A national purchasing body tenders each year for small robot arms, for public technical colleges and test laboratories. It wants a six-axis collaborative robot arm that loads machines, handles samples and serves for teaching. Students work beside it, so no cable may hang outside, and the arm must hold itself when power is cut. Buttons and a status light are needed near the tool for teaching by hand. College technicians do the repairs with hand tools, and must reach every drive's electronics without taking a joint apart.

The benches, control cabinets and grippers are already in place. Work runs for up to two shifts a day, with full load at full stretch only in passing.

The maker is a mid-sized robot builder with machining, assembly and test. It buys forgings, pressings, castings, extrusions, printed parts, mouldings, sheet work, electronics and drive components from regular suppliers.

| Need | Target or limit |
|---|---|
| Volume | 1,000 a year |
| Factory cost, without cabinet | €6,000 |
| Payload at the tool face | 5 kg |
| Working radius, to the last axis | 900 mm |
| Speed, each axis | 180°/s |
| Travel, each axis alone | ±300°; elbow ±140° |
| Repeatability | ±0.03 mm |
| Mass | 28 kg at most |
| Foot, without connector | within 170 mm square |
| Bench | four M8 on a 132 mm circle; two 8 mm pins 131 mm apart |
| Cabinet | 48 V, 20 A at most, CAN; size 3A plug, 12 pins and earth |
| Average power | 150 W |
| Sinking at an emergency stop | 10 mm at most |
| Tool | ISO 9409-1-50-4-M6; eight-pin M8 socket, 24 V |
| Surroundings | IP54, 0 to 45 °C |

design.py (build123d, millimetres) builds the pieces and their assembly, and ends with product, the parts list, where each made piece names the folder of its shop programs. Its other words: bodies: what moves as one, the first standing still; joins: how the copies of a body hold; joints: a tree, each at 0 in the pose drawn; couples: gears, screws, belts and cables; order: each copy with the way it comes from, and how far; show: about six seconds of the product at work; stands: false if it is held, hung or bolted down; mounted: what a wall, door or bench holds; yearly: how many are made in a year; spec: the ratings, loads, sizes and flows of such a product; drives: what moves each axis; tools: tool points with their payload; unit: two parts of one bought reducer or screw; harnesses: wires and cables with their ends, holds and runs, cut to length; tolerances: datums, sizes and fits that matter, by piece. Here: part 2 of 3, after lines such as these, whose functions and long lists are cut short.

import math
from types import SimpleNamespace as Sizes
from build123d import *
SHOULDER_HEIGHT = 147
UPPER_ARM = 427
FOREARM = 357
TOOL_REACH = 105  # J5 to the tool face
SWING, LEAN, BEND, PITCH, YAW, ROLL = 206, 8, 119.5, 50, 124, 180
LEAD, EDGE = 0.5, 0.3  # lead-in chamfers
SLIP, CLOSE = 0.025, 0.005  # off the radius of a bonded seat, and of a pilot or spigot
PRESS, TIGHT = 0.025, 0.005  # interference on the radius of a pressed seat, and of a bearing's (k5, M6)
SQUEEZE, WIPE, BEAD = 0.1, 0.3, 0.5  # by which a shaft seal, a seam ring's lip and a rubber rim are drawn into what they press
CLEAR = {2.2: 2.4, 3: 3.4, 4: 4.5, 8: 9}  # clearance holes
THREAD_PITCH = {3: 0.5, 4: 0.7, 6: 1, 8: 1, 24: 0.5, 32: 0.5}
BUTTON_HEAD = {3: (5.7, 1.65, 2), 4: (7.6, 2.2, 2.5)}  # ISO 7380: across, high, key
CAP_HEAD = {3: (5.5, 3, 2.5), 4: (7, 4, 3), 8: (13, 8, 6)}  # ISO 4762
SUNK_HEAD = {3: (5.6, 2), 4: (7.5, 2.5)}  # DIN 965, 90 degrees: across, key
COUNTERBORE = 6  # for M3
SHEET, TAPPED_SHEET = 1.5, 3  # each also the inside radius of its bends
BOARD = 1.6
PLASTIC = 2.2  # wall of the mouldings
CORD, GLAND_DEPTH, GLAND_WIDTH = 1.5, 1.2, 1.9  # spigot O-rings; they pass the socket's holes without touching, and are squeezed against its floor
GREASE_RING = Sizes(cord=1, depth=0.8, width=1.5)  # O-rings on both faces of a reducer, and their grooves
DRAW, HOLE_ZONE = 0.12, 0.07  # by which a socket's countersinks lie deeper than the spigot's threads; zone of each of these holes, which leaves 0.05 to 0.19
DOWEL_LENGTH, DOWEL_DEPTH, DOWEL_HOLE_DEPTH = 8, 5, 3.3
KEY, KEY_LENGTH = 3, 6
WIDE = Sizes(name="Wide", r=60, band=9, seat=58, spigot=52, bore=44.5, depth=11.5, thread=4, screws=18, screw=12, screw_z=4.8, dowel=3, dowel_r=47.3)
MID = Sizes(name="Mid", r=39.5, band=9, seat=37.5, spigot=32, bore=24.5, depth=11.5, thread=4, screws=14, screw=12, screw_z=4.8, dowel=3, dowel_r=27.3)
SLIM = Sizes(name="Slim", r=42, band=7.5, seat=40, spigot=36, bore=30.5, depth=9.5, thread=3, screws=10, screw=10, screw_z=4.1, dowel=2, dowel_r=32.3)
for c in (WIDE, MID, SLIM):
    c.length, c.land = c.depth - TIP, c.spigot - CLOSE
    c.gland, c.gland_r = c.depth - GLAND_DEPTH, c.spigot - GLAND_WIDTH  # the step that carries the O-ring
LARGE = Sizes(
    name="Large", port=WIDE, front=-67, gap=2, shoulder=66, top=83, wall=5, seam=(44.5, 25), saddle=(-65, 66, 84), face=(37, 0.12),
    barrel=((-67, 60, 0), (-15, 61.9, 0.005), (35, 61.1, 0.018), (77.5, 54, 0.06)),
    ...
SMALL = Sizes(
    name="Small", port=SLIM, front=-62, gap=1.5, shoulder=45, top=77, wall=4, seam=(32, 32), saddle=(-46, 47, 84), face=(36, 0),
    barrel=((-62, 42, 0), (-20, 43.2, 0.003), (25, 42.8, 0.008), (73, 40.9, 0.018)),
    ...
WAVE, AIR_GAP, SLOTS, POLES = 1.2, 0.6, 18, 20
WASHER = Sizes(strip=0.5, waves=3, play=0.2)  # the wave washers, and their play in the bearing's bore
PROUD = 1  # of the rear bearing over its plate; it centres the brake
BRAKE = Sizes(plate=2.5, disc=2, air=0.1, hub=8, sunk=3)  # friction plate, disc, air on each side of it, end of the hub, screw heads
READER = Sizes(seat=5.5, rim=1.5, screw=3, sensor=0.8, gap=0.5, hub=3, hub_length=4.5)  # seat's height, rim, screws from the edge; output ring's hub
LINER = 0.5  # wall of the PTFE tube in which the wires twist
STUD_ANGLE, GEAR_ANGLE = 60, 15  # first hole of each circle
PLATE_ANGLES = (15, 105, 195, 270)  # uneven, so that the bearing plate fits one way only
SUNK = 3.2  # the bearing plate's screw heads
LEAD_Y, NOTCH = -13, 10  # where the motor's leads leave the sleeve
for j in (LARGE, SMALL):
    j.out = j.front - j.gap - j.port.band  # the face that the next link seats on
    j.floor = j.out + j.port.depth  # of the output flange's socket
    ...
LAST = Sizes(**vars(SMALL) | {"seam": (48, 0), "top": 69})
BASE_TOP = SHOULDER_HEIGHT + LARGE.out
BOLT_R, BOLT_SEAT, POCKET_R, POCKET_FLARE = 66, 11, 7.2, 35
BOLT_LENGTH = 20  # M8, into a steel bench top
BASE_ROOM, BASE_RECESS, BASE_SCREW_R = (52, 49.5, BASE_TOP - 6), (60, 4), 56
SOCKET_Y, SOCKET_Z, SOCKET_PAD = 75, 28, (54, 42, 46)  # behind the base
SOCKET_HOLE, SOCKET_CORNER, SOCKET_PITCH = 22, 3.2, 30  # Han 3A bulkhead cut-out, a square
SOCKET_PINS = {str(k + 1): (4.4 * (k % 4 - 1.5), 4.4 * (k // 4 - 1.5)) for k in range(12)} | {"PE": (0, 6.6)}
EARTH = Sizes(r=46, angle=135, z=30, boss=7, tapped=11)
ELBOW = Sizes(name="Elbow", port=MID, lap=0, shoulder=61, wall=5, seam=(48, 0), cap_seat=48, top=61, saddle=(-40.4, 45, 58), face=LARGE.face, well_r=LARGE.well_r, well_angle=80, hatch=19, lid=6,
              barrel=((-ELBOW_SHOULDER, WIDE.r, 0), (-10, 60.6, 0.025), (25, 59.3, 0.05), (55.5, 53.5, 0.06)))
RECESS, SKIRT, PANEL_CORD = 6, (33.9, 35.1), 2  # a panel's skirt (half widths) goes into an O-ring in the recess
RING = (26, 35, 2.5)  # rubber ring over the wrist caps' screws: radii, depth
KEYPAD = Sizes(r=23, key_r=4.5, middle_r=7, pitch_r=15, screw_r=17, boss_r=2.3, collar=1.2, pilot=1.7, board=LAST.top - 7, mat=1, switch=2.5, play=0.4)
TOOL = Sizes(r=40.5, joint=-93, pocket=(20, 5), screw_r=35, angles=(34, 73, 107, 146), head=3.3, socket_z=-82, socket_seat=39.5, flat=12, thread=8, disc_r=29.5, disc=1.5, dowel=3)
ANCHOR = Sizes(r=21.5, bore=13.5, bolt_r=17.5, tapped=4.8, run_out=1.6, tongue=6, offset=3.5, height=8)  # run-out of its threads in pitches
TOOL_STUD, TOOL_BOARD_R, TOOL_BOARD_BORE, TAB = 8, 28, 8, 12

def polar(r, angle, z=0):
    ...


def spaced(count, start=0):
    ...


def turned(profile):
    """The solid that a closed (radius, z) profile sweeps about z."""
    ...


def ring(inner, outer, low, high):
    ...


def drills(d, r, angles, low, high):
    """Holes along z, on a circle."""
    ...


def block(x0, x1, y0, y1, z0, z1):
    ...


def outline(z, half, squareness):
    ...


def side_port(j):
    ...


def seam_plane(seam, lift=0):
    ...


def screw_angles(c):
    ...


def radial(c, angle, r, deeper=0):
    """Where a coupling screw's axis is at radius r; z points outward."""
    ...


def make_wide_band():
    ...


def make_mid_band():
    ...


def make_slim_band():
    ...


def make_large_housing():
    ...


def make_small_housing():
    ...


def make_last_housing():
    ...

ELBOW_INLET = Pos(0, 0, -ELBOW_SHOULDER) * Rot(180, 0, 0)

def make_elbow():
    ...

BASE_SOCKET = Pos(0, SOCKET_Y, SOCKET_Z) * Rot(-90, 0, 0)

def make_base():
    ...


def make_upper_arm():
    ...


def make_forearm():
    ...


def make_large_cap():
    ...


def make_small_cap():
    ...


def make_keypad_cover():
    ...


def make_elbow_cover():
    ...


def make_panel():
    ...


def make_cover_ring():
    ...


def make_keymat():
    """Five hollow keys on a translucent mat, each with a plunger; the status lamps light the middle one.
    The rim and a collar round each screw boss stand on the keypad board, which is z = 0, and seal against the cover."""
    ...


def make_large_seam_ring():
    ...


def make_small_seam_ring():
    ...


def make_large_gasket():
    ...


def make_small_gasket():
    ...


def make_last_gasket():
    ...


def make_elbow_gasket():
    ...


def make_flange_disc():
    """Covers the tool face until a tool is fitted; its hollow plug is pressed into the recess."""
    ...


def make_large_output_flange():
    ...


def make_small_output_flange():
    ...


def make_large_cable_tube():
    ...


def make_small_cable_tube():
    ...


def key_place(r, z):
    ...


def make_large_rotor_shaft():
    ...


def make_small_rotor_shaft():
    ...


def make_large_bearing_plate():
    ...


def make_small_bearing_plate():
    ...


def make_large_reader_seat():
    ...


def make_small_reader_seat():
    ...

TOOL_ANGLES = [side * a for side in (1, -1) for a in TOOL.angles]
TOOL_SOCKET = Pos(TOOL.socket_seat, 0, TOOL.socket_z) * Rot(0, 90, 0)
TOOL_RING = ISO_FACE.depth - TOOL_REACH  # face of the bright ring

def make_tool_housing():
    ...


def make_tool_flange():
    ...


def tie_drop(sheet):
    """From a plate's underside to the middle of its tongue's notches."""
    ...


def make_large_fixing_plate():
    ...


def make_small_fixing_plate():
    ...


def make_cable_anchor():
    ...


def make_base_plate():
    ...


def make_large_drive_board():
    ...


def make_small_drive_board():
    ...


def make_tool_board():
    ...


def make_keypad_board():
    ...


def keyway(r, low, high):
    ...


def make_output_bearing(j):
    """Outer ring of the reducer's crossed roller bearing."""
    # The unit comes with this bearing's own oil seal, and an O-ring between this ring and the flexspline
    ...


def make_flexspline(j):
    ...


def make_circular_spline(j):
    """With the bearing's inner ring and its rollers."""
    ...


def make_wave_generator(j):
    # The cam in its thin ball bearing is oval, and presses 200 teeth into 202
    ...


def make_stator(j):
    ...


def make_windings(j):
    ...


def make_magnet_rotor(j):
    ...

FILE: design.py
def ball_track(b, play):
    pitch, size, z = (b.bore + b.r) / 2, 0.38 * (b.r - b.bore) + play, b.width / 2
    return turned([(pitch - size, z - 0.4 * size), (pitch, z - size), (pitch, z + size), (pitch - size, z + 0.4 * size)])


def make_inner_ring(b):
    with BuildPart() as part:
        add(ring(b.bore, b.bore + (b.r - b.bore) / 3, 0, b.width))
        chamfer(part.edges().filter_by(GeomType.CIRCLE).group_by(SortBy.RADIUS)[0], 0.25)
        add(ball_track(b, 0.01), mode=Mode.SUBTRACT)
    return part.part


def make_outer_ring(b):
    """With the balls and seals."""
    inner, land = b.bore + (b.r - b.bore) / 3 + 0.1, b.r - (b.r - b.bore) / 2
    with BuildPart() as part:
        add([ring(inner, b.r, 0.3, b.width - 0.3), ring(land, b.r, 0, b.width)])
        chamfer(part.edges().filter_by(GeomType.CIRCLE).group_by(SortBy.RADIUS)[-1], 0.25)
        add(ball_track(b, 0))
    return part.part


def make_wave_washer(j):
    """As fitted, pressed down from its free height."""
    rise = (WAVE - WASHER.strip) / 2
    edges = [Edge.make_spline([polar(r, a, rise * (1 + math.cos(math.radians(WASHER.waves * a)))) for a in spaced(36)], periodic=True) for r in (j.washer.bore, j.washer_r)]
    with BuildPart() as part:
        extrude(Face.make_surface_from_curves(*edges), WASHER.strip, (0, 0, 1))
    return part.part


def make_lip_seal(shaft, bore, high):
    r = bore + SQUEEZE
    with BuildPart() as part:
        add(turned([(r, 0), (r, high), (shaft + 0.5, high), (shaft + 0.5, 2), (shaft - SQUEEZE, 1), (shaft + 0.5, 0.4), (shaft + 1.4, 0.4), (shaft + 1.4, high - 1.2), (r - 1.2, high - 1.2), (r - 1.2, 0)]))
    return part.part


def make_key():
    with BuildPart() as part:
        with BuildSketch():
            SlotOverall(KEY_LENGTH, KEY)
        extrude(amount=KEY)
    return part.part


def make_circlip(j):
    s = j.shaft
    with BuildPart() as part:
        with BuildSketch():
            with Locations((0.6, 0)):
                Circle(s.groove + 2.4)
            with Locations([polar(s.groove + 2.2, a) for a in (168, 192)]):
                Circle(2.1)
                Circle(1, mode=Mode.SUBTRACT)
            Circle(s.groove, mode=Mode.SUBTRACT)
            with Locations((-s.groove, 0)):
                Rectangle(10, 1.4, mode=Mode.SUBTRACT)
        extrude(amount=s.clip)
    return part.part


def make_snap_ring(j):
    with BuildPart() as part:
        add(ring(j.snap.bore, j.snap.groove, 0, j.snap.width))
        add(block(0, j.snap.groove, -2.5, 2.5, 0, j.snap.width), mode=Mode.SUBTRACT)
    return part.part


def make_brake(j):
    # Friction plate, spacers, armature and coil body, released; without current its springs clamp the disc
    # The friction plate's recess takes the rear bearing's outer ring, and holds it in its seat
    b, armature = j.brake, BRAKE.plate + BRAKE.disc + 2 * BRAKE.air
    with BuildPart() as part:
        add([ring(j.bearing.r - 1.2, b.r, 0, BRAKE.plate), ring(b.bore, b.r - SLIP, armature, b.length), *drills(5.4, b.bolt_r, spaced(3), BRAKE.plate, armature)])
        add([ring(0, j.bearing.r, 0, PROUD), ring(b.r - 1, b.r, armature + 2, armature + 2.4), *drills(CLEAR[3], b.bolt_r, spaced(3), 0, b.length)], mode=Mode.SUBTRACT)
        add(drills(COUNTERBORE, b.bolt_r, spaced(3), b.length - BRAKE.sunk, b.length) + drills(3, j.reader_bolt_r, spaced(3, STUD_ANGLE), b.length - 6, b.length), mode=Mode.SUBTRACT)
    return part.part


def hub_section(j, play):
    """A round with four flats."""
    with BuildSketch() as sketch:
        Circle(j.brake.hub + play)
        RegularPolygon(j.brake.flat + play, 4, major_radius=False, mode=Mode.INTERSECT)
    return sketch.sketch


def make_brake_hub(j):
    """Keyed to the shaft; its nose bears on the rear bearing's inner ring."""
    b = j.bearing
    with BuildPart() as part:
        extrude(Pos(0, 0, BRAKE.plate + BRAKE.air) * hub_section(j, 0), BRAKE.hub - BRAKE.plate - BRAKE.air)
        add(ring(0, min(b.bore + 0.4 * (b.r - b.bore), j.brake.flat - 0.1), PROUD, BRAKE.hub))
        add([ring(0, j.shaft.tail + CLOSE, 0, BRAKE.hub), keyway(j.shaft.tail, 0, BRAKE.hub), ring(b.r - 1.5, b.r, 0, BRAKE.plate + 0.4)], mode=Mode.SUBTRACT)
    return part.part


def make_brake_disc(j):
    """It floats on the hub's flats, so that both linings bite."""
    with BuildPart() as part:
        add(ring(0, j.brake.bolt_r - 3.2, BRAKE.plate + BRAKE.air, BRAKE.plate + BRAKE.air + BRAKE.disc))
        extrude(hub_section(j, SLIP), BRAKE.hub, mode=Mode.SUBTRACT)
    return part.part


def make_rotor_encoder_ring(j):
    """Its hub is the nut that clamps the brake's hub and the rear bearing; a pin spanner turns it."""
    tail, e, low = j.shaft.tail, j.encoder, j.brake_back + 0.5
    with BuildPart() as part:
        add(turned([(tail + CLOSE, j.nut), (tail + 3, j.nut), (tail + 3, low), (e.rotor_r, low), (e.rotor_r, j.rings), (e.output_r + 0.5, j.rings), (e.output_r + 0.5, j.tail),
                    (tail, j.tail), (tail, j.thread), (tail + CLOSE, j.thread)]))
        with Locations([Rot(0, 0, a) * Pos(e.rotor_r, 0, low + 1.3) * Rot(0, 90, 0) for a in spaced(2, 90)]):
            Hole(0.75, 2)
    return part.part


def set_screw_places(j):
    return [Rot(0, 0, a) * Pos(j.tube_r + READER.hub, 0, j.rings + READER.hub_length / 2) * Rot(0, 90, 0) for a in (0, 90)]


def make_output_encoder_ring(j):
    """Its hub is slid along the cable tube until both rings lie level, and held by two set screws."""
    bore = j.tube_bearing.bore + CLOSE
    with BuildPart() as part:
        add([ring(bore, j.encoder.output_r, j.tail + 0.7, j.rings), ring(bore, j.tube_r + READER.hub, j.rings, j.tube_end)])
        with Locations(set_screw_places(j)):
            Hole(3 / 2, READER.hub + 1)
    return part.part


def make_encoder_reader(j):
    """The kit's reading board. Two opposite sensors over each ring cancel its run-out; a Wiegand counter keeps the turns without power."""
    top, plug = j.reader + BOARD, j.board_flat - 8
    with BuildPart() as part:
        with BuildSketch(Plane.XY.offset(j.reader)):
            Circle(j.brake.r - SLIP)
            with PolarLocations(j.reader_bolt_r, 3, STUD_ANGLE):
                Circle(1.6, mode=Mode.SUBTRACT)
            Circle(j.tube_bearing.bore + READER.hub + 0.5, mode=Mode.SUBTRACT)
        extrude(amount=BOARD)
        add([Rot(0, 0, a) * block(r - 3.5, r - 0.5, -2.5, 2.5, j.reader - READER.sensor, j.reader) for r in (j.encoder.output_r, j.encoder.rotor_r) for a in spaced(2)])
        add([block(plug - 5, plug, 3, 12, top, top + 3), block(-7.5, 7.5, -j.encoder.rotor_r, 3 - j.encoder.rotor_r, top, top + 2.5)])
    return part.part


def make_liner(j):
    """Lines the cable tube, and runs on through both boards. Its flared end lies between the tube's countersink and the cable anchor."""
    inner, outer, end = j.tube_bore - LINER, j.tube_bore + PRESS, j.board + BOARD + 1
    with BuildPart() as part:
        add(turned([(inner, end), (inner, j.collar + LEAD), (inner + LEAD, j.collar), (j.tube_bore + LEAD, j.collar), (outer, j.collar + LEAD - PRESS), (outer, end)]))
    return part.part


def stud_thread(length):
    return 8 if length == TOOL_STUD else 6


def make_stud(length):
    with BuildPart() as part:
        with BuildSketch():
            RegularPolygon(5.5 / 2, 6, major_radius=False)
        extrude(amount=length)
        add(ring(0, 1.5, -stud_thread(length), 0))
        add(ring(0, 1.5, length - 6, length), mode=Mode.SUBTRACT)
    return part.part


def make_screw(d, length, heads=CAP_HEAD):
    across, high, key = heads[d]
    r = across / 2
    head = [(r, 0), (r, 0.9 * high), (0.9 * r, high)] if heads is CAP_HEAD else [(r, 0), (r, 0.15 * high), (0.82 * r, 0.58 * high), (0.45 * r, high)]
    with BuildPart() as part:
        add(turned([(0, -length), (0.4 * d, -length), (d / 2, 0.12 * d - length), (d / 2, 0), *head, (0, high)]))
        with BuildSketch(Plane.XY.offset(high)):
            RegularPolygon(key / 2, 6, major_radius=False)
        extrude(amount=-0.55 * high, mode=Mode.SUBTRACT)
    return part.part


def make_countersunk_screw(d, length):
    across, key = SUNK_HEAD[d]
    with BuildPart() as part:
        add(turned([(0, -length), (0.4 * d, -length), (d / 2, 0.12 * d - length), (d / 2, (d - across) / 2), (across / 2, 0), (0, 0)]))
        with BuildSketch():
            RegularPolygon(key / 2, 6, major_radius=False)  # six lobes
        extrude(amount=-0.4 * d, mode=Mode.SUBTRACT)
    return part.part


def make_set_screw():
    with BuildPart() as part:
        add(turned([(0, -3), (1.15, -3), (1.5, -2.64), (1.5, 0), (0, 0)]))
        with BuildSketch():
            RegularPolygon(1.5 / 2, 6, major_radius=False)
        extrude(amount=-1.2, mode=Mode.SUBTRACT)
    return part.part


def make_keypad_screw():
    with BuildPart() as part:
        add(turned([(0, -6.5), (1.1, -5.3), (1.1, 0), (2, 0), (2, 1), (1.3, 1.6), (0, 1.6)]))
        add([block(-1, 1, -0.25, 0.25, 0.7, 2), block(-0.25, 0.25, -1, 1, 0.7, 2)], mode=Mode.SUBTRACT)
    return part.part


def make_dowel(d):
    with BuildPart() as part:
        add(ring(0, d / 2, 0, DOWEL_LENGTH))
        chamfer(part.edges().filter_by(GeomType.CIRCLE), d / 10)
    return part.part


def make_o_ring(outer, cord=GREASE_RING.cord):
    with BuildPart() as part:
        Torus(outer - cord / 2, cord / 2)
    return part.part


def make_panel_o_ring():
    """As it lies round a panel's skirt; the cap's top is z = 0."""
    path = outline(PANEL_CORD / 2 + LEAD - RECESS, SKIRT[1] + 0.4 * PANEL_CORD, LARGE.face[1])
    with BuildPart() as part:
        with BuildSketch(Plane(path @ 0, z_dir=path % 0)):
            Circle(PANEL_CORD / 2)
        sweep(path=path)
    return part.part


def make_base_socket():
    """Han 3A bulkhead housing with its pin insert and locking lever; the flange seats on z = 0, and -y is up."""
    with BuildPart() as part:
        with BuildSketch():
            RectangleRounded(40, 28, 5)
            with PolarLocations(SOCKET_PITCH / 2, 2):
                Circle(CLEAR[3] / 2, mode=Mode.SUBTRACT)
        extrude(amount=4)
        with BuildSketch():
            RectangleRounded(22.6, 25, 3)
        extrude(amount=24)
        with BuildSketch(Plane.XY.offset(24)):
            RectangleRounded(20, 21, 2)
        extrude(amount=-12, mode=Mode.SUBTRACT)
        with BuildSketch():
            RectangleRounded(SOCKET_HOLE - 1, SOCKET_HOLE - 1, 2.5)
        extrude(amount=-12)
        add([Pos(at) * ring(0, 0.8, 12, 20) for at in SOCKET_PINS.values()])
        with BuildSketch(Plane.YZ):
            Polygon((3, 11), (3, 18), (-6, 22), (-4, 32), (-9, 33), (-15, 24), (-23, 27), (-24, 23), (-15, 16), (-3, 11), align=None)
        lever = extrude(amount=12.1, both=True, mode=Mode.PRIVATE)
        add(lever.cut(block(-11.1, 11.1, -17, 10, 0, 40)))
    return part.part


def make_tool_socket():
    """M8 socket, eight pins, screwed in from the front."""
    with BuildPart() as part:
        add(turned([(0, -9), (TOOL.thread / 2, -9), (TOOL.thread / 2, 0), (5.5, 0), (5.5, 2), (5, 2), (5, 9.5), (4.4, 10.5), (3.5, 10.5), (3.5, 4), (2.7, 4), (2.7, 10), (0, 10)]))
        add(drills(0.7, 1.7, spaced(7), 5, 10) + drills(0.7, 0, [0], 5, 10), mode=Mode.SUBTRACT)
    return part.part


# ================================================================ where everything stands, and the order in which it goes together
BENCH = Pos(0, 0, BOLT_LENGTH - BOLT_SEAT)  # its top; the mounting bolts end in it, at z = 0
BASE_PORT = Pos(0, 0, BASE_TOP)
J1 = BENCH * Pos(0, 0, SHOULDER_HEIGHT) * Rot(0, 0, SWING)
J2 = J1 * side_port(LARGE) * Pos(0, 0, -LARGE.out) * Rot(0, 0, 180 - LEAN)
J3 = J2 * Pos(UPPER_ARM, 0, 0) * Rot(0, 0, 180)
ELBOW_AT = J3 * Rot(0, 0, 180 - BEND) * Pos(0, 0, LARGE.out) * ELBOW_INLET.inverse()
J4 = ELBOW_AT * Pos(FOREARM, 0, 0) * Rot(0, 0, 180)
J5 = J4 * Rot(0, 0, PITCH) * Pos(0, 0, SMALL.out) * side_port(SMALL).inverse()
J6 = J5 * Rot(0, 0, YAW) * Pos(0, 0, SMALL.out) * side_port(SMALL).inverse()
TOOL_AT = J6 * Rot(0, 0, ROLL)
SOCKET_AT = BENCH * BASE_SOCKET
TOOL_BOARD_AT = TOOL_AT * Pos(0, 0, SMALL.collar - SHEET - TOOL_STUD) * Rot(180, 0, 0)

# Each module: its size, where its housing stands, the spigot that its output sits on, the link of each, and its housing, gasket and cap
MODULES = [Sizes(name=name, j=j, at=at, output=port * Pos(0, 0, -j.out), link=link_name, output_link=output_link, housing=kind + " housing", gasket=kind + " gasket", cap=cap_name)
           for name, j, at, port, link_name, output_link, kind, cap_name in (
    ("J1", LARGE, J1, BENCH * BASE_PORT, "shoulder", "base", "Large", "Large cap"),
    ("J2", LARGE, J2, J1 * side_port(LARGE), "upper arm", "shoulder", "Large", "Large cap"),
    ("J3", LARGE, J3, ELBOW_AT * ELBOW_INLET, "upper arm", "forearm", "Large", "Large cap"),
    ("J4", SMALL, J4, J5 * side_port(SMALL), "forearm", "wrist 1", "Small", "Small cap"),
    ("J5", SMALL, J5, J6 * side_port(SMALL), "wrist 1", "wrist 2", "Small", "Small cap"),
    ("J6", LAST, J6, TOOL_AT * Pos(0, 0, SMALL.out), "wrist 2", "tool", "Last", "Keypad cover"))]
LINKS = ["base", "shoulder", "upper arm", "forearm", "wrist 1", "wrist 2", "tool"]
SHORT_SCREW, PLATE_SCREW, M3_SCREW = "Button screw M3x6, thread lock", "Button screw M3x8, thread lock", "Cap screw M3x10, thread lock"
FLIP = Rot(180, 0, 0)
places, bodies, joins, order = {}, {name: [] for name in LINKS}, [], []


def point(frame, *at):
    return [round(v, 3) for v in (frame * Pos(*at)).position]


def way(frame, *along):
    return [round(v, 6) for v in (frame * Pos(*along)).position - frame.position]


def copy(piece, place, body):
    places.setdefault(piece, []).append(place)
    bodies.setdefault(body, []).append(f"{piece}-{len(places[piece])}")
    return bodies[body][-1]


def step(steps, names, frame, side=1, travel=130):
    steps.append({"put": names, "from": way(frame, 0, 0, side), "travel": travel} if any("put" in earlier for earlier in steps) else {"put": names})


def fit(steps, piece, place, body, side=1, travel=130, join=None):
    """One copy, brought in along its own z."""
    name = copy(piece, place, body)
    step(steps, [name], place, side, travel)
    if join:
        joins.append([name, *join])
    return name


def fit_circle(steps, piece, frame, body, r, angles, z, side=1, travel=130):
    """A circle of screws or studs whose heads seat at z and face that side."""
    names = [copy(piece, frame * Pos(polar(r, a, z)) * (FLIP if side < 0 else Pos()), body) for a in angles]
    step(steps, names, frame, side, travel)
    return names


def fit_bearing(steps, b, place, shaft, bore, side):
    """shaft, bore: the body of each ring, and the copy that it is pressed on or into."""
    names = [copy(f"Bearing {b.name} {part} ring", place, body) for part, (body, _) in (("inner", shaft), ("outer", bore))]
    joins.extend([name, seat, "press"] for name, (_, seat) in zip(names, (shaft, bore)) if seat)
    step(steps, names, place, side, 70)


def couple(c, port, owner, body, mate):
    """Dowel and O-ring go on the spigot; then the next link comes, from the side that mate gives; then the screws and the band."""
    group, side = mate
    steps = order if side > 0 else group["steps"]
    fit(steps, f"Dowel {c.dowel}x{DOWEL_LENGTH}", port * Pos(c.dowel_r, 0, c.length - DOWEL_DEPTH), body, travel=20, join=(owner, "press"))  # m6 in H7, drawn nominal
    fit(steps, f"{c.name} O-ring", port * Pos(0, 0, c.gland + CORD / 2), body, travel=20, join=(owner, "press"))  # stretched on
    order.append(group)
    step(order, ["@" + group["group"]], port, side, 40)
    for angle in sorted(screw_angles(c), key=lambda a: a % 180):  # opposite screws in turn; their thread lock also seals the holes
        fit(order, f"Countersunk screw M{c.thread}x{c.screw}, thread lock", port * radial(c, angle, c.seat, DRAW / 2), body, travel=15)  # it leans by the draw
    name = copy(f"{c.name} band", port, body)
    order.append({"put": [name], "in_place": "opened"})  # endless: it waits on the link and is pulled over the screws
    return name


def build_module(m):
    """A joint module, built aside."""
    j, at, link_name, rotor, size = m.j, m.at, m.link, m.name + " rotor", m.j.name
    g, steps, rotor_steps, flange_steps = j.gear, [], [], []

    def up(z, frame=at):
        return frame * Pos(0, 0, z)

    def fit_key(r, z, side):
        key = copy("Key", at * key_place(r, z), rotor)
        steps.append({"put": [key], "path": [way(at, 5, 0, 0), way(at, 0, 0, 80 * side)]})
        joins.append([key, shaft, "press"])

    # motor
    m.case = fit(steps, m.housing, at, link_name)
    m.stator, m.windings = copy(f"{size} stator", at, link_name), copy(f"{size} stator windings", at, link_name)
    step(steps, [m.stator, m.windings], at)
    joins.append([m.stator, m.case, "glue"])
    shaft = fit(rotor_steps, f"{size} rotor shaft", at, rotor)
    m.magnets = fit(rotor_steps, f"{size} magnet rotor", at, rotor, travel=70, join=(shaft, "glue"))
    fit_bearing(rotor_steps, j.bearing, up(j.seat), (rotor, shaft), (link_name, None), -1)
    fit(steps, f"{size} snap ring", up(j.snap_z), link_name, -1, 50, (m.case, "snap"))
    fit(steps, f"{size} wave washer", up(j.seat - WAVE), link_name)
    steps.append({"group": rotor, "steps": rotor_steps})
    step(steps, ["@" + rotor], at, travel=150)
    m.plate = fit(steps, f"{size} bearing plate", at, link_name, join=(m.case, "press"))
    fit_circle(steps, M3_SCREW, at, link_name, j.plate_bolt_r, PLATE_ANGLES, j.deck - SUNK)
    fit_bearing(steps, j.bearing, up(j.fixed), (rotor, shaft), (link_name, None), 1)

    # reducer and output
    fit(steps, f"{size} lip seal", up(j.boss), link_name, -1, 50, (m.case, "press"))
    fit_key(j.shaft.nose, j.keys[0], -1)
    sunk = GREASE_RING.depth - GREASE_RING.cord / 2
    fit(steps, f"{size} flexspline O-ring", up(g.back + sunk), link_name, -1, 60)
    m.flexspline, m.generator = copy(f"{size} flexspline", at, link_name), copy(f"{size} wave generator", at, rotor)
    m.spline = copy(f"{size} circular spline", m.output, m.output_link)
    step(steps, [m.flexspline, copy(f"{size} crossed roller bearing", at, link_name), m.spline, m.generator], at, -1, 60)
    # The rotor is turned while these are tightened crosswise, so that the reducer settles on the wave generator within its pocket's play
    fit_circle(steps, f"Cap screw M{g.thread}x{g.bolt}, thread lock", at, link_name, g.bolt_r, spaced(g.screws, GEAR_ANGLE), g.back - g.ring, -1, 60)
    fit(steps, f"{size} circlip", up(j.hub - j.shaft.clip), rotor, -1, 30, (shaft, "snap"))
    m.flange = fit(flange_steps, f"{size} output flange", m.output, m.output_link)
    fit(flange_steps, f"{size} nose seal", up(j.seal_top, m.output) * FLIP, m.output_link, -1, 20, (m.flange, "press"))  # lip toward the grease
    fit(flange_steps, f"{size} spline O-ring", up(g.face - sunk, m.output), m.output_link, 1, 20)
    tube = fit(flange_steps, f"{size} cable tube", m.output, m.output_link, -1)
    fit(flange_steps, f"{size} tube liner", m.output, m.output_link, -1, join=(tube, "press"))
    m.anchor = fit(flange_steps, "Cable anchor", up(j.collar - SHEET, m.output), m.output_link, -1, 40)
    fit_circle(flange_steps, f"Stud M3x{TOOL_STUD}" if m.output_link == "tool" else PLATE_SCREW, m.output, m.output_link, ANCHOR.bolt_r, spaced(3), j.collar - SHEET, -1, 40)
    fit(flange_steps, f"{size} seam ring", up(j.front - j.gap, m.output), m.output_link, 1, 130, (m.flange, "press"))  # greased and stretched on
    steps.append({"group": m.name + " output", "steps": flange_steps})
    step(steps, [f"@{m.name} output"], at, -1)
    fit_circle(steps, f"Cap screw M{g.thread}x{g.out_bolt}, thread lock", m.output, m.output_link, g.out_r, spaced(g.out_screws, GEAR_ANGLE), j.floor, -1, 40)
    fit_bearing(steps, j.tube_bearing, up(j.tail - j.tube_bearing.width), (m.output_link, None), (rotor, shaft), 1)  # it slides on the tube, and takes no thrust

    # brake, encoders and drive
    fit_key(j.shaft.tail, j.keys[1], 1)
    m.brake = copy(f"{size} brake", up(j.deck), link_name)
    step(steps, [m.brake, *(copy(f"{size} brake {part}", up(j.deck), rotor) for part in ("hub", "disc"))], at)
    fit_circle(steps, "Cap screw M3x16, thread lock", at, link_name, j.brake.bolt_r, spaced(3), j.brake_back - BRAKE.sunk)
    fit(steps, f"{size} rotor encoder ring", at, rotor)
    fit(steps, f"{size} output encoder ring", m.output, m.output_link)
    for place in set_screw_places(j):
        fit(steps, "Set screw M3x3, thread lock", m.output * place, m.output_link, travel=8)
    fit(steps, f"{size} reader seat", at, link_name)
    m.reader = fit(steps, f"{size} encoder reader", at, link_name)
    fit_circle(steps, "Button screw M3x12, thread lock", at, link_name, j.reader_bolt_r, spaced(3, STUD_ANGLE), j.reader + BOARD)
    fitted = []
    for length, piece, z in zip(j.studs, ("drive board", "fixing plate"), (j.board, j.fixing)):
        fit_circle(steps, f"Stud M3x{length}", at, link_name, j.stud_r, spaced(3, STUD_ANGLE), z - length)
        fitted.append(fit(steps, f"{size} {piece}", up(z), link_name))
    m.board, m.fixing = fitted
    fit_circle(steps, PLATE_SCREW, at, link_name, j.stud_r, spaced(3, STUD_ANGLE), j.cap_seat)
    return {"group": m.name, "steps": steps}


def alone(piece, place, body):
    steps = []
    fit(steps, piece, place, body)
    return {"group": piece.lower() + " link", "steps": steps}


def close(j, at, body, casting, gasket_name, cap_name, trim):
    """Gasket, cap, three screws, and the panel or ring that hides them."""
    fit(order, gasket_name, at * seam_plane(j.seam, j.lap).location, body, join=(casting, "glue"))
    order[-1]["from"] = way(at, 0, 0, 1)
    if cap_name == "Keypad cover":
        steps = []
        name = fit(steps, cap_name, at, body)
        fit(steps, "Keymat", at * Pos(0, 0, KEYPAD.board), body, -1, 40)
        fit(steps, "Keypad board", at * Pos(0, 0, KEYPAD.board - BOARD), body, -1, 40)
        fit_circle(steps, "Keypad screw", at, body, KEYPAD.screw_r, spaced(4, 45), KEYPAD.board - BOARD, -1, 40)
        order.append({"group": "keypad", "steps": steps})
        order.append({"put": ["@keypad"], "path": [way(at, 0, 0, 24), way(at, -120, 0, 0)]})
    else:
        name = fit(order, cap_name, at, body, travel=80)
    fit_circle(order, "Cover screw, nylon patch", at, body, j.well_r, spaced(3, j.well_angle), j.cap_seat + PLASTIC, travel=30)
    if trim != "Cover ring":
        name = fit(order, "Panel O-ring", at * Pos(0, 0, j.top), body, travel=20, join=(name, "press"))
    fit(order, trim, at * Pos(0, 0, j.top - (RING[2] if trim == "Cover ring" else 0)), body, travel=20, join=(name, "press"))


M1, M2, M3, M4, M5, M6 = MODULES
fit(order, "Base", BENCH, "base")
fit(order, "Base socket", SOCKET_AT, "base", travel=30)
fit_circle(order, M3_SCREW, SOCKET_AT, "base", SOCKET_PITCH / 2, (0, 180), 4, travel=50)
fit(order, "Earth screw, thread lock", BENCH * Pos(polar(EARTH.r, EARTH.angle, EARTH.z - 0.8)) * FLIP, "base", travel=50)
mounting_bolts = fit_circle(order, "Mounting bolt", BENCH, "base", BOLT_R, spaced(4, 45), BOLT_SEAT, travel=100)  # tightened on site, once the base is closed
groups = [build_module(m) for m in MODULES]
for c, port, owner, body, mate, socket_owner in (
        (WIDE, BENCH * BASE_PORT, "Base-1", "base", (groups[0], 1), M1.flange),
        (WIDE, J1 * side_port(LARGE), M1.case, "shoulder", (groups[1], 1), M2.flange),
        (WIDE, J2 * side_port(LARGE), M2.case, "upper arm", (alone("Upper arm", J2 * side_port(LARGE), "upper arm"), 1), "Upper arm-1"),
        (WIDE, J3 * side_port(LARGE), M3.case, "upper arm", (groups[2], -1), "Upper arm-1"),
        (WIDE, ELBOW_AT * ELBOW_INLET, "Elbow-1", "forearm", (alone("Elbow", ELBOW_AT, "forearm"), -1), M3.flange),
        (MID, ELBOW_AT * side_port(ELBOW), "Elbow-1", "forearm", (alone("Forearm", ELBOW_AT * side_port(ELBOW), "forearm"), 1), "Forearm-1"),
        (SLIM, J4 * side_port(SMALL), M4.case, "forearm", (groups[3], -1), "Forearm-1"),
        (SLIM, J5 * side_port(SMALL), M5.case, "wrist 1", (groups[4], -1), M4.flange),
        (SLIM, J6 * side_port(SMALL), M6.case, "wrist 2", (groups[5], -1), M5.flange),
        (SLIM, TOOL_AT * Pos(0, 0, SMALL.out), "Tool housing-1", "tool", (alone("Tool housing", TOOL_AT, "tool"), -1), M6.flange)):
    joins.append([couple(c, port, owner, body, mate), socket_owner, "press"])  # the band holds by its stretch
fit(order, "Tool board", TOOL_BOARD_AT, "tool", travel=40)
fit_circle(order, SHORT_SCREW, TOOL_BOARD_AT, "tool", ANCHOR.bolt_r, spaced(3), BOARD, travel=40)
fit(order, "Tool socket", TOOL_AT * TOOL_SOCKET, "tool", travel=20)
fit(order, f"Dowel {TOOL.dowel}x{DOWEL_LENGTH}", TOOL_AT * Pos(-TOOL.screw_r, 0, TOOL.joint + DOWEL_DEPTH - DOWEL_LENGTH), "tool", -1, 20, ("Tool housing-1", "press"))
fit(order, "Tool flange", TOOL_AT, "tool", -1, 20)  # on a film of flange sealant
fit_circle(order, "Flange screw, thread lock", TOOL_AT, "tool", TOOL.screw_r, TOOL_ANGLES, TOOL_RING + TOOL.head, -1, 30)
fit(order, "Flange disc", TOOL_AT * Pos(0, 0, -TOOL_REACH), "tool", -1, 20, ("Tool flange-1", "press"))
for m in MODULES:
    close(m.j, m.at, m.link, m.case, m.gasket, m.cap, "Cap panel" if m.j is LARGE else "Cover ring")
close(ELBOW, ELBOW_AT, "forearm", "Elbow-1", "Elbow gasket", "Elbow cover", "Elbow panel")
fit(order, "Base plate", BENCH * Pos(0, 0, BASE_RECESS[1] - SHEET), "base", -1, 20)  # on a film of flange sealant
fit_circle(order, SHORT_SCREW, BENCH, "base", BASE_SCREW_R, spaced(4), BASE_RECESS[1] - SHEET, -1, 20)

# ================================================================ wiring
# The cabinet's 48 V source, limited to 20 A (3 A as a rule), feeds three rails through the base socket:
# +48V drives the motors. Up to J3 it has four 0.25 mm2 wires a pole, which bear 17 A in the bundle, behind a 15 A electronic fuse (a large joint takes 11.5 A at rated torque and speed).
# Behind the 7 A fuse on J3's drive it has two 0.25 mm2 or AWG24 a pole (the three wrist joints take 5.9 A). All are fine-stranded robot wire in thin PTFE.
# +48V_BRAKE holds the brakes open (1 A), and +48V_LOGIC feeds logic, encoders and tool (0.8 A): one AWG26 each, behind a 1.6 A fuse each in the cabinet.
# The stop button cuts +48V and +48V_BRAKE by separate contacts, so a motor that feeds back cannot keep a brake open; encoders and gripper stay on.
# A two-way suppressor across each brake's coil lets its current die fast, so that the brake closes before the arm sinks.
# A hold-to-run button in the cabinet feeds +48V_BRAKE alone, to free one joint without motor power. The CAN pair runs with the rails from drive to drive.
# Each drive board makes 5 V (0.6 A) for its encoders and 3.3 V for its logic. J3 on it feeds the motor (10 A, and 14 A at the peak, in large joints; 2.5 and 4.4 A in small ones),
# J4 the brake (0.2 A) and J5 the encoders' reading board; J6 feeds the wrist on J3's drive, and reads the keypad on the last. The tool board makes 24 V, limited to 0.9 A.
TRUNK_PINS = {"+48V": (1, 2, 3, 4), "+48V_LOGIC": (5,), "CANH": (6,), "GND": (7, 8, 9, 10), "+48V_BRAKE": (11,), "CANL": (12,)}
WRIST_PINS = {"+48V": (1, 2), "+48V_LOGIC": (3,), "CANH": (4,), "GND": (5, 6), "+48V_BRAKE": (7,), "CANL": (8,)}
TOOL_PINS = {"+48V_LOGIC": (1,), "GND": (2,), "CANH": (3,), "CANL": (4,)}
BUS_PINS = {"Large": TRUNK_PINS, "Small": WRIST_PINS}
POWER_WIRES = {"+48V": "red", "GND": "black"}
THIN_WIRES = {"+48V_LOGIC": ("orange", 1.6), "+48V_BRAKE": ("blue", 1.6), "CANH": ("twisted pair yellow", 0.05), "CANL": ("twisted pair green", 0.05)}
COLOURS = ("red", "black", "yellow", "green", "blue", "white", "grey")
BUNDLE = {12: 2.1, 8: 1.7, 4: 1.1}  # radius, by the number of wires
harnesses = []


def via(frame, *points):
    return [point(frame, *at) for at in points]


def plug(board, ref, **words):
    return {"board": board, "ref": ref, **words}


def wire_count(pins):
    return sum(map(len, pins.values()))

def through_tube(m, ref="J1", pins=None):
    """Half a section: from a drive down the lined cable tube; its housing goes on after threading. It twists between the ties at the tube's ends."""
    j, pins = m.j, pins or BUS_PINS[m.j.name]
    x = BUNDLE[wire_count(pins)] - ANCHOR.offset
    # The ties are closed over silicone pads, with the joint at the controller's zero
    holds = {m.name + " top": {"tie": m.fixing, "at": point(m.at, x, 0, j.fixing - tie_drop(TAPPED_SHEET)), "along": way(m.at, 0, 0, 1)},
             m.name + " foot": {"tie": m.anchor, "at": point(m.output, x, 0, j.collar - SHEET - tie_drop(SHEET)), "along": way(m.at, 0, 0, 1)}}
    return Sizes(end=plug(m.board, ref, fitted_in_place=True), pins=pins, holds=holds, run=[*via(m.at, (0, 8, j.fixing)), m.name + " top", m.name + " foot"])


def pigtail(m):
    """Half a section: from a drive's J2 down past the board's flat."""
    j, channel = m.j, m.j.board_flat + 5.5
    return Sizes(end=plug(m.board, "J2"), pins=BUS_PINS[j.name], holds={}, run=via(m.at, (j.board_flat - 1.5, 0, j.board + 24), (channel, 0, j.board + 15), (channel, 0, j.board + 3)))


def through_port(m):
    """The same, and on to the middle of the side port."""
    half = pigtail(m)
    half.run += via(m.at, (m.j.plate_r + 4, 0, m.j.deck + 4), (m.j.plate_r + 5, 0, 4))
    return half


def stick(half, name, case, frame, j):
    # A tie on a mount that is bonded with epoxy in a side port's bore, while the port is open
    half.holds[name] = {"by": "glue", "on": case, "at": point(frame, j.shoulder + 4, 0, j.port.bore - BUNDLE[wire_count(half.pins)] - LEAD), "along": way(frame, 1, 0, 0)}
    half.run.append(name)


def inline(m, side, mate):
    """One plug of the pair at which a module's pigtail (side -1) meets its link's section (side 1); a bonded clip holds it in the port's mouth."""
    pins = BUS_PINS[m.j.name]
    return Sizes(pins=pins, holds={}, run=[], end={"on": m.case, "by": f"Nano-Fit 2x{wire_count(pins) // 2}", "mates": mate + ".far",
                                                   "at": point(m.at, m.j.shoulder + m.j.port.length + 4, 0, m.j.port.bore - 5), "out": way(m.at, side, 0, 0), "row": way(m.at, 0, 1, 0)})


def runs(stops, lengths):
    """One run from each end or hold to the next, with its free length; sleeved, but only laid up where it twists."""
    marks = [k for k, stop in enumerate(stops) if isinstance(stop, str)]
    return [{"via": [stops[a], length, *stops[a + 1:b + 1]], "cover": "twisted" if stops[b].endswith("foot") else "braid"} for a, b, length in zip(marks, marks[1:], lengths)]


def section(name, near, far, steps, size, amps, lengths, rail="+48V"):
    """steps: after which the near half is laid, and after which the far half is. amps: on the motors' rail."""
    wires = []
    for net, pins in far.pins.items():
        kind = (f"{size} PTFE flex {POWER_WIRES[net]}", amps / len(pins)) if net in POWER_WIRES else (f"AWG26 PTFE flex {THIN_WIRES[net][0]}", THIN_WIRES[net][1])
        wires += [[rail if net == "+48V" else net, f"near.{a}", f"far.{b}", *kind] for a, b in zip(near.pins[net], pins)]
    for late in (far.end, *far.holds.values()) if steps[1] else ():
        late["after"] = steps[1]
    harnesses.append({"name": name, "after": steps[0], "ends": {"near": near.end, "far": far.end}, "holds": near.holds | far.holds,
                      "runs": runs(["near", *near.run, *far.run[::-1], "far"], lengths), "wires": wires})
    return harnesses[-1]


def leads(name, after, unit_end, board_end, points, length, nets, size, amps, colours=COLOURS):
    harnesses.append({"name": name, "after": after, "ends": {"unit": unit_end, "board": board_end}, "runs": [["unit", length, *points, "board"]],
                      "wires": [[net, f"unit.{pin}", f"board.{pin}", f"{size} PTFE {colour}", amps] for pin, (net, colour) in enumerate(zip(nets.split(), colours), 1)]})


inlet = Sizes(pins=TRUNK_PINS, holds={}, run=via(BENCH, (0, 35, SOCKET_Z), (0, 8, SOCKET_Z + 14)),
              end={"on": "Base socket-1", "by": "ferrule", "at": point(SOCKET_AT, 0, 0, -12), "out": way(SOCKET_AT, 0, 0, -1),  # crimp contacts
                   "pins": {pin: point(SOCKET_AT, x, y, -12) for pin, (x, y) in SOCKET_PINS.items()}})
elbow_half = through_tube(M3, "J6", WRIST_PINS)
elbow_half.run += via(ELBOW_AT, (8, 0, -5), (35, 0, 20))
stick(elbow_half, "elbow port", "Elbow-1", ELBOW_AT, ELBOW)
elbow_half.holds["elbow port"]["after"] = "@elbow link"
elbow_half.run += via(ELBOW_AT, (FOREARM / 2 - 20, 0, -20))
arm_half = pigtail(M2)
stick(arm_half, "J2 port", M2.case, J2, LARGE)
arm_half.run += via(J2, (UPPER_ARM / 2 - 30, 0, -20))
tool_half = Sizes(end=plug("Tool board-1", "J1"), pins=TOOL_PINS, holds={}, run=via(TOOL_BOARD_AT, (-7, 0, 18), (0, 0, 10)))

first = section("J1 to base", through_tube(M1), inlet, (M1.fixing, "@J1"), "0.25 mm2", 15, (32, 141, 95))
section("J2 to J1", through_tube(M2), through_port(M1), (M2.fixing, "@J2"), "0.25 mm2", 15, (32, 141, 102))
section("J2 to J3", arm_half, inline(M3, 1, "J3 pigtail"), (M2.fixing, None), "0.25 mm2", 15, (68, 345))
section("J3 pigtail", pigtail(M3), inline(M3, -1, "J2 to J3"), (M3.fixing, None), "0.25 mm2", 15, (70,))
section("J3 to J4", elbow_half, inline(M4, 1, "J4 pigtail"), (M3.fixing, None), "0.25 mm2", 7, (46, 141, 118, 285), "+48V_WRIST>+48V")
section("J4 pigtail", pigtail(M4), inline(M4, -1, "J3 to J4"), (M4.fixing, None), "0.25 mm2", 7, (60,))
section("J4 to J5", through_tube(M4), through_port(M5), (M4.fixing, "@J5"), "AWG24", 7, (27, 120, 82))
section("J5 to J6", through_tube(M5), through_port(M6), (M5.fixing, "@J6"), "AWG24", 7, (27, 120, 82))
section("J6 to tool", through_tube(M6, pins={net: WRIST_PINS[net][:1] for net in TOOL_PINS}), tool_half, (M6.fixing, "Tool board-1"), "AWG26", 1.6, (27, 120, 38))
first["ends"]["earth"] = {"on": "Earth screw, thread lock-1", "by": "ring M4", "at": point(BENCH, *polar(EARTH.r, EARTH.angle, EARTH.z)), "out": way(BENCH, *polar(-1, EARTH.angle)),
                          "row": [0, 0, -1], "after": "@J1"}
first["runs"].append(["far", 60, point(BENCH, -5, 35, SOCKET_Z - 4), "earth"])
first["wires"].append(["PE", "far.PE", "earth.1", "1 mm2 green-yellow"])

for m in MODULES:
    j, at, channel, top = m.j, m.at, m.j.board_flat + 4, m.j.board + BOARD
    spread, (motor, brake, encoders, loop) = j.board_r / SMALL.board_r, (95, 55, 50, 26) if j is LARGE else (85, 50, 45, 21)
    coil = math.sqrt((j.motor.r - j.motor.rim) ** 2 - LEAD_Y ** 2)
    leads(m.name + " motor", m.stator, {"on": m.windings, "by": "lead", "at": point(at, coil, LEAD_Y, j.leads), "out": way(at, 1, 0, 0), "row": way(at, 0, 1, 0), "pitch": 2.1 if j is LARGE else 1.6},
          plug(m.board, "J3", after=m.board), via(at, (j.plate_r + 1, LEAD_Y, j.sleeve + 2), (channel + 1, -13 * spread, top), (channel - 5, -14 * spread, top + loop)), motor,
          "PHASE_C PHASE_B PHASE_A", "AWG16" if j is LARGE else "AWG22", 10 if j is LARGE else 2.5, ("blue", "yellow", "red"))
    leads(m.name + " brake", m.brake, {"on": m.brake, "by": "lead", "at": point(at, *polar(j.brake.r, 30, j.brake_back - 3.5)), "out": way(at, *polar(1, 30)), "row": way(at, *polar(1, 120)), "pitch": 1},
          plug(m.board, "J4", after=m.board), via(at, (channel - 1, 17 * spread, top), (channel - 4, 18 * spread, top + 13)), brake, "+48V_BRAKE BRAKE", "AWG26", 0.2)
    leads(m.name + " encoders", m.reader, {"on": m.reader, "by": "JST SH 7", "at": point(at, j.board_flat - 8, 7.5, j.reader + BOARD + 1.6), "out": way(at, 1, 0, 0), "row": way(at, 0, 1, 0)},
          plug(m.board, "J5", after=m.board), via(at, (channel, 9 * spread, top), (channel - 7, 10 * spread, top + 14)), encoders, "+5V GND SCK MISO MOSI CS_ROTOR CS_OUTPUT", "AWG28", 0.1)
leads("Keypad", M6.board, plug("Keypad board-1", "J1"), plug(M6.board, "J6"), via(J6, (-6, -21, 42), (-22, -11, 46), (-22, 8, 48)), 85, "+3V3 GND SCL SDA", "AWG28", 0.05)
leads("Tool socket", "Tool socket-1", {"on": "Tool socket-1", "by": "lead", "at": point(TOOL_AT * TOOL_SOCKET, 0, 0, -9), "out": way(TOOL_AT, -1, 0, 0),
                                       "pins": {str(pin): point(TOOL_AT * TOOL_SOCKET, *polar(1.7, a, -9)) for pin, a in enumerate(spaced(8), 1)}},
      plug("Tool board-1", "J2", fitted_in_place=True), via(TOOL_BOARD_AT, (20, -4, 11), (11, -12, 15)), 40,
      "RS485_A RS485_B IN_2 IN_1 +24V_TOOL OUT_2 OUT_1 GND", "AWG28", 0.7, ("white", "brown", "green", "yellow", "grey", "pink", "blue", "red"))


if __name__ == "__main__":
    def copies(name, piece):
        return [place * piece for place in places[name]]

    assembly = Compound(children=[
        *copies("Base", make_base()),  # Base
        *copies("Base plate", make_base_plate()),  # Base plate
        *copies("Base socket", make_base_socket()),  # Base socket
        *copies("Large housing", make_large_housing()),  # Large housing
        *copies("Small housing", make_small_housing()),  # Small housing
        *copies("Last housing", make_last_housing()),  # Last housing
        *copies("Upper arm", make_upper_arm()),  # Upper arm
        *copies("Elbow", make_elbow()),  # Elbow
        *copies("Forearm", make_forearm()),  # Forearm
        *copies("Large cap", make_large_cap()),  # Large cap
        *copies("Small cap", make_small_cap()),  # Small cap
        *copies("Keypad cover", make_keypad_cover()),  # Keypad cover
        *copies("Elbow cover", make_elbow_cover()),  # Elbow cover
        *copies("Cap panel", make_panel()),  # Cap panel
        *copies("Elbow panel", make_panel()),  # Elbow panel
        *copies("Panel O-ring", make_panel_o_ring()),  # Panel O-ring
        *copies("Cover ring", make_cover_ring()),  # Cover ring
        *copies("Keymat", make_keymat()),  # Keymat
        *copies("Keypad board", make_keypad_board()),  # Keypad board
        *copies("Keypad screw", make_keypad_screw()),  # Keypad screw
        *copies("Wide band", make_wide_band()),  # Wide band
        *copies("Mid band", make_mid_band()),  # Mid band
        *copies("Slim band", make_slim_band()),  # Slim band
        *copies("Large gasket", make_large_gasket()),  # Large gasket
        *copies("Small gasket", make_small_gasket()),  # Small gasket
        *copies("Last gasket", make_last_gasket()),  # Last gasket
        *copies("Elbow gasket", make_elbow_gasket()),  # Elbow gasket
        *copies("Tool housing", make_tool_housing()),  # Tool housing
        *copies("Tool flange", make_tool_flange()),  # Tool flange
        *copies("Flange disc", make_flange_disc()),  # Flange disc
        *copies("Tool board", make_tool_board()),  # Tool board
        *copies("Tool socket", make_tool_socket()),  # Tool socket
        *copies("Cable anchor", make_cable_anchor()),  # Cable anchor
        *copies("Key", make_key()),  # Key
        *copies("Large seam ring", make_large_seam_ring()),  # Large seam ring
        *copies("Large output flange", make_large_output_flange()),  # Large output flange
        *copies("Large cable tube", make_large_cable_tube()),  # Large cable tube
        *copies("Large rotor shaft", make_large_rotor_shaft()),  # Large rotor shaft
        *copies("Large bearing plate", make_large_bearing_plate()),  # Large bearing plate
        *copies("Large fixing plate", make_large_fixing_plate()),  # Large fixing plate
        *copies("Large drive board", make_large_drive_board()),  # Large drive board
        *copies("Large crossed roller bearing", make_output_bearing(LARGE)),  # Large crossed roller bearing
        *copies("Large flexspline", make_flexspline(LARGE)),  # Large flexspline
        *copies("Large circular spline", make_circular_spline(LARGE)),  # Large circular spline
        *copies("Large wave generator", make_wave_generator(LARGE)),  # Large wave generator
        *copies("Large stator", make_stator(LARGE)),  # Large stator
        *copies("Large stator windings", make_windings(LARGE)),  # Large stator windings
        *copies("Large magnet rotor", make_magnet_rotor(LARGE)),  # Large magnet rotor
        *copies("Large wave washer", make_wave_washer(LARGE)),  # Large wave washer
        *copies("Large lip seal", make_lip_seal(LARGE.track, LARGE.bearing.r, LARGE.seal)),  # Large lip seal
        *copies("Large nose seal", make_lip_seal(LARGE.nose_track, LARGE.nose_seal.r, LARGE.nose_seal.width)),  # Large nose seal
        *copies("Large spline O-ring", make_o_ring(LARGE.o_rings[0])),  # Large spline O-ring
        *copies("Large flexspline O-ring", make_o_ring(LARGE.o_rings[1])),  # Large flexspline O-ring
        *copies("Large circlip", make_circlip(LARGE)),  # Large circlip
        *copies("Large brake", make_brake(LARGE)),  # Large brake
        *copies("Large snap ring", make_snap_ring(LARGE)),  # Large snap ring
        *copies("Large tube liner", make_liner(LARGE)),  # Large tube liner
        *copies("Large reader seat", make_large_reader_seat()),  # Large reader seat
        *copies("Large brake hub", make_brake_hub(LARGE)),  # Large brake hub
        *copies("Large brake disc", make_brake_disc(LARGE)),  # Large brake disc
        *copies("Large rotor encoder ring", make_rotor_encoder_ring(LARGE)),  # Large rotor encoder ring
        *copies("Large output encoder ring", make_output_encoder_ring(LARGE)),  # Large output encoder ring
        *copies("Large encoder reader", make_encoder_reader(LARGE)),  # Large encoder reader
        *copies("Small seam ring", make_small_seam_ring()),  # Small seam ring
        *copies("Small output flange", make_small_output_flange()),  # Small output flange
        *copies("Small cable tube", make_small_cable_tube()),  # Small cable tube
        *copies("Small rotor shaft", make_small_rotor_shaft()),  # Small rotor shaft
        *copies("Small bearing plate", make_small_bearing_plate()),  # Small bearing plate
        *copies("Small fixing plate", make_small_fixing_plate()),  # Small fixing plate
        *copies("Small drive board", make_small_drive_board()),  # Small drive board
        *copies("Small crossed roller bearing", make_output_bearing(SMALL)),  # Small crossed roller bearing
        *copies("Small flexspline", make_flexspline(SMALL)),  # Small flexspline
        *copies("Small circular spline", make_circular_spline(SMALL)),  # Small circular spline
        *copies("Small wave generator", make_wave_generator(SMALL)),  # Small wave generator
        *copies("Small stator", make_stator(SMALL)),  # Small stator
        *copies("Small stator windings", make_windings(SMALL)),  # Small stator windings
        *copies("Small magnet rotor", make_magnet_rotor(SMALL)),  # Small magnet rotor
        *copies("Small wave washer", make_wave_washer(SMALL)),  # Small wave washer
        *copies("Small lip seal", make_lip_seal(SMALL.track, SMALL.bearing.r, SMALL.seal)),  # Small lip seal
        *copies("Small nose seal", make_lip_seal(SMALL.nose_track, SMALL.nose_seal.r, SMALL.nose_seal.width)),  # Small nose seal
        *copies("Small spline O-ring", make_o_ring(SMALL.o_rings[0])),  # Small spline O-ring
        *copies("Small flexspline O-ring", make_o_ring(SMALL.o_rings[1])),  # Small flexspline O-ring
        *copies("Small circlip", make_circlip(SMALL)),  # Small circlip
        *copies("Small brake", make_brake(SMALL)),  # Small brake
        *copies("Small snap ring", make_snap_ring(SMALL)),  # Small snap ring
        *copies("Small tube liner", make_liner(SMALL)),  # Small tube liner
        *copies("Small reader seat", make_small_reader_seat()),  # Small reader seat
        *copies("Small brake hub", make_brake_hub(SMALL)),  # Small brake hub
        *copies("Small brake disc", make_brake_disc(SMALL)),  # Small brake disc
        *copies("Small rotor encoder ring", make_rotor_encoder_ring(SMALL)),  # Small rotor encoder ring
        *copies("Small output encoder ring", make_output_encoder_ring(SMALL)),  # Small output encoder ring
        *copies("Small encoder reader", make_encoder_reader(SMALL)),  # Small encoder reader
        *copies("Bearing 6807 inner ring", make_inner_ring(LARGE.bearing)),  # Bearing 6807 inner ring
        *copies("Bearing 6807 outer ring", make_outer_ring(LARGE.bearing)),  # Bearing 6807 outer ring
        *copies("Bearing 6704 inner ring", make_inner_ring(LARGE.tube_bearing)),  # Bearing 6704 inner ring
        *copies("Bearing 6704 outer ring", make_outer_ring(LARGE.tube_bearing)),  # Bearing 6704 outer ring
        *copies("Bearing 6705 inner ring", make_inner_ring(SMALL.bearing)),  # Bearing 6705 inner ring
        *copies("Bearing 6705 outer ring", make_outer_ring(SMALL.bearing)),  # Bearing 6705 outer ring
        *copies("Bearing 6702 inner ring", make_inner_ring(SMALL.tube_bearing)),  # Bearing 6702 inner ring
        *copies("Bearing 6702 outer ring", make_outer_ring(SMALL.tube_bearing)),  # Bearing 6702 outer ring
        *copies("Wide O-ring", make_o_ring(WIDE.gland_r + CORD, CORD)),  # Wide O-ring
        *copies("Mid O-ring", make_o_ring(MID.gland_r + CORD, CORD)),  # Mid O-ring
        *copies("Slim O-ring", make_o_ring(SLIM.gland_r + CORD, CORD)),  # Slim O-ring
        *copies("Dowel 2x8", make_dowel(2)),  # Dowel 2x8
        *copies("Dowel 3x8", make_dowel(3)),  # Dowel 3x8
        *copies("Stud M3x8", make_stud(8)),  # Stud M3x8
        *copies("Stud M3x20", make_stud(20)),  # Stud M3x20
        *copies("Stud M3x25", make_stud(25)),  # Stud M3x25
        *copies("Stud M3x30", make_stud(30)),  # Stud M3x30
        *copies("Cap screw M3x10, thread lock", make_screw(3, 10)),  # Cap screw M3x10, thread lock
        *copies("Cap screw M3x16, thread lock", make_screw(3, 16)),  # Cap screw M3x16, thread lock
        *copies("Cap screw M3x25, thread lock", make_screw(3, 25)),  # Cap screw M3x25, thread lock
        *copies("Cap screw M4x16, thread lock", make_screw(4, 16)),  # Cap screw M4x16, thread lock
        *copies("Cap screw M4x30, thread lock", make_screw(4, 30)),  # Cap screw M4x30, thread lock
        *copies("Button screw M3x6, thread lock", make_screw(3, 6, BUTTON_HEAD)),  # Button screw M3x6, thread lock
        *copies("Button screw M3x8, thread lock", make_screw(3, 8, BUTTON_HEAD)),  # Button screw M3x8, thread lock
        *copies("Button screw M3x12, thread lock", make_screw(3, 12, BUTTON_HEAD)),  # Button screw M3x12, thread lock
        *copies("Countersunk screw M3x10, thread lock", make_countersunk_screw(3, 10)),  # Countersunk screw M3x10, thread lock
        *copies("Countersunk screw M4x12, thread lock", make_countersunk_screw(4, 12)),  # Countersunk screw M4x12, thread lock
        *copies("Set screw M3x3, thread lock", make_set_screw()),  # Set screw M3x3, thread lock
        *copies("Flange screw, thread lock", make_screw(3, 8)),  # Flange screw, thread lock
        *copies("Cover screw, nylon patch", make_screw(3, 6, BUTTON_HEAD)),  # Cover screw, nylon patch
        *copies("Earth screw, thread lock", make_screw(4, 10, BUTTON_HEAD)),  # Earth screw, thread lock
        *copies("Mounting bolt", make_screw(8, BOLT_LENGTH)),  # Mounting bolt
    ])


def made(name, material, finish, folder=None):
    return {name: {"folder": folder or name.lower().replace(" ", "_"), "material": material, "finish": finish}}


def unit(bought, parts):
    return {name: {"bought": bought, "material": material, "finish": finish, "grams": grams} for name, material, finish, grams in parts}


def thread(male, d, start, end):
    return {"male": male, "d": d, "pitch": THREAD_PITCH[d], "from": list(start), "to": list(end)}


def module_pieces(j, reducer, motor, brake, small):
    """The pieces of one module size; each bought unit is its name and the grams of its parts."""
    size, g, b, s = j.name, j.gear, j.bearing, j.shaft
    pieces = {
        **made(f"{size} seam ring", "rubber NBR", "black rubber"), **made(f"{size} output flange", "aluminium 7075-T6", "aluminium"),
        **made(f"{size} cable tube", "aluminium 6061-T6", "aluminium"), **made(f"{size} rotor shaft", "alloy steel 42CrMo4", "blackened steel"),
        **made(f"{size} bearing plate", "aluminium 6061-T6", "aluminium"), **made(f"{size} fixing plate", "steel DC01", "zinc steel"),
        **made(f"{size} reader seat", "aluminium 6061-T6", "aluminium"), **made(f"{size} drive board", "FR4", "green"),
        **unit(reducer[0], zip((f"{size} {part}" for part in ("crossed roller bearing", "flexspline", "circular spline", "wave generator")),
                               ("bearing steel", "alloy steel", "ductile iron", "bearing steel"), ("grey steel", "bright steel", "steel", "bright steel"), reducer[1:])),
        **unit(motor[0], zip((f"{size} stator", f"{size} stator windings", f"{size} magnet rotor"),
                             ("laminated silicon steel", "copper, potted", "steel ring with neodymium magnets"), ("steel", "copper", "nickel"), motor[1:])),
        **unit(brake[0], zip((f"{size} brake", f"{size} brake hub", f"{size} brake disc"),
                             ("mild steel S235", "steel C45", "steel disc with linings"), ("zinc steel", "bright steel", "blackened steel"), brake[1:])),
        **unit(f"magnetic encoder ring, absolute 17 bit, hub M{2 * s.tail} x {THREAD_PITCH[2 * s.tail]} with thread lock", [(f"{size} rotor encoder ring", "stainless steel", "blackened steel", small[0])]),
        **unit(f"magnetic encoder ring, absolute 20 bit, set screw hub, bore {2 * j.tube_bearing.bore:g}", [(f"{size} output encoder ring", "stainless steel", "blackened steel", small[1])]),
        **unit(f"dual magnetic encoder reading board, two sensors a ring, multi-turn by Wiegand counter, 5 V, SPI, for size {g.size} joints",
               [(f"{size} encoder reader", "glass-epoxy board", "#1c3f8c plastic", small[2])]),
        **unit(f"PTFE tubing {2 * j.tube_bore:g} x {LINER}, cut to length, one end flared", [(f"{size} tube liner", "PTFE", "white plastic", round(0.7 * j.tube_bore))]),
        f"{size} snap ring": {"bought": f"snap ring for bores SB {2 * b.r:g} x {j.snap.width}", "material": "spring steel", "finish": "blackened steel", "grams": round(b.r ** 2 / 150), "flexible": True},
        **unit(f"rotary shaft seal {2 * b.bore:g} x {2 * b.r:g} x {j.seal}, nbr", [(f"{size} lip seal", "rubber NBR", "black rubber", small[3])]),
        **unit(f"rotary shaft seal {2 * s.nose} x {2 * j.nose_seal.r} x {j.nose_seal.width}, nbr", [(f"{size} nose seal", "rubber NBR", "black rubber", small[3] / 2)]),
        **{f"{size} {face} O-ring": {"bought": f"ORING {2 * (r - GREASE_RING.cord):g}x{GREASE_RING.cord}", "material": "rubber NBR"} for face, r in zip(("spline", "flexspline"), j.o_rings)},
        f"{size} wave washer": {"bought": f"wave spring washer {2 * j.washer_r:g} x {2 * j.washer.bore} x {WASHER.strip}, {WASHER.waves} waves, free height {j.washer.free}, 50 N as fitted",
                                "material": "spring steel", "finish": "bright steel", "grams": round((j.washer_r ** 2 - j.washer.bore ** 2) / 80, 1), "flexible": True},
        f"{size} circlip": {"bought": f"shaft circlip DIN 471 {2 * s.nose} x {s.clip}", "material": "spring steel", "finish": "blackened steel", "grams": 2, "flexible": True}}
    for bearing, grams in zip((b, j.tube_bearing), small[4:]):
        clearance = ", clearance C3" if bearing is b else ""  # the rotor's bearings are pressed on their journals
        pieces |= unit(f"thin section ball bearing {bearing.name}, sealed, {2 * bearing.bore:g} x {2 * bearing.r:g} x {bearing.width}{clearance}",
                       [(f"Bearing {bearing.name} {part} ring", "bearing steel", "bright steel", share * grams) for part, share in (("inner", 0.3), ("outer", 0.7))])
    pieces[f"{size} circular spline"]["threads"] = [thread(False, g.thread, polar(g.out_r, a, g.face), polar(g.out_r, a, g.face + 3 * g.thread)) for a in spaced(g.out_screws, GEAR_ANGLE)]
    pieces[f"{size} brake"]["threads"] = [thread(False, 3, polar(j.reader_bolt_r, a, j.brake.length), polar(j.reader_bolt_r, a, j.brake.length - 6)) for a in spaced(3, STUD_ANGLE)]
    pieces[f"{size} output encoder ring"]["threads"] = [thread(False, 3, point(place, 0, 0, 0), point(place, 0, 0, -READER.hub)) for place in set_screw_places(j)]
    pieces[f"{size} rotor encoder ring"]["threads"] = [thread(False, 2 * s.tail, (0, 0, j.thread), (0, 0, j.tail))]
    pieces[f"{size} rotor shaft"]["threads"] = [thread(True, 2 * s.tail, (0, 0, j.thread - 1), (0, 0, j.tail))]
    return pieces


WHITE, BLACK = "#eef1f6", "#1d1f23"
pieces = {
    **made("Base", "aluminium A356", BLACK + " paint"), **made("Base plate", "steel DC01", "zinc steel"), **made("Cable anchor", "steel DC01", "zinc steel"),
    **made("Elbow cover", "ABS", WHITE + " plastic"), **made("Elbow panel", "ABS", WHITE + " plastic", "panel"), **made("Cap panel", "ABS", "#34383e plastic", "panel"),
    **made("Cover ring", "rubber NBR", "black rubber"), **made("Keymat", "silicone", "clear"), **made("Elbow gasket", "foam", "light grey rubber"),
    **made("Tool housing", "aluminium 6061-T6", "aluminium"), **made("Tool flange", "aluminium 6061-T6", "aluminium"),
    **made("Flange disc", "TPE", "black rubber"), **made("Tool board", "FR4", "green"), **made("Keypad board", "FR4", "green"),
    **module_pieces(LARGE, ("strain wave reducer, high-torque hat unit 25, 100 to 1, with crossed roller bearing, tilting moment 258 N m", 500, 120, 530, 170),
                    ("frameless torque motor 85 x 17, bore 51, 1.8 N m, 48 V, 3100 rpm", 242, 168, 135),
                    ("spring-applied brake 2 N m, 48 V 10 W, hollow, bore 32, 76 x 14", 275, 22, 27), (46, 25, 16, 7, 29, 6)),
    **module_pieces(SMALL, ("strain wave reducer, hat unit 17, 100 to 1, with crossed roller bearing, tilting moment 124 N m", 230, 60, 235, 55),
                    ("frameless torque motor 50 x 14, bore 27, 0.42 N m, 48 V, 3800 rpm", 95, 30, 48),
                    ("spring-applied brake 0.4 N m, 48 V 5 W, hollow, bore 24, 52 x 12", 98, 11, 8), (21, 13, 8, 3, 7, 4)),
    **unit("heavy-duty connector, Han 3A bulkhead housing with lever and gasket, Q 12/0 insert, 12 pins and earth, 10 A", [("Base socket", "zinc", "grey steel", 60)]),
    **unit("circular connector M8 A, 8 pins, panel, front mount, with O-ring and leads, 30 V, 1.5 A", [("Tool socket", "brass", "nickel", 7)]),
    **unit(f"o-ring 74 x {PANEL_CORD}, nbr 60 Shore", [("Panel O-ring", "rubber NBR", "black rubber", 0.9)]),
    **unit(f"parallel key DIN 6885 A {KEY} x {KEY} x {KEY_LENGTH}", [("Key", "steel C45", "bright steel", 0.5)]),
    "Keypad screw": {"bought": "TAPPING 2.2x6.5"}, "Flange screw, thread lock": {"bought": "ISO4762 M3x8", "finish": "stainless steel"},
    "Cover screw, nylon patch": {"bought": "ISO7380 M3x6"}, "Earth screw, thread lock": {"bought": "ISO7380 M4x10"}, "Mounting bolt": {"bought": f"ISO4762 M8x{BOLT_LENGTH}", "finish": "zinc steel"}}
pieces["Tool socket"]["threads"] = [thread(True, TOOL.thread, (0, 0, 0), (0, 0, -9))]
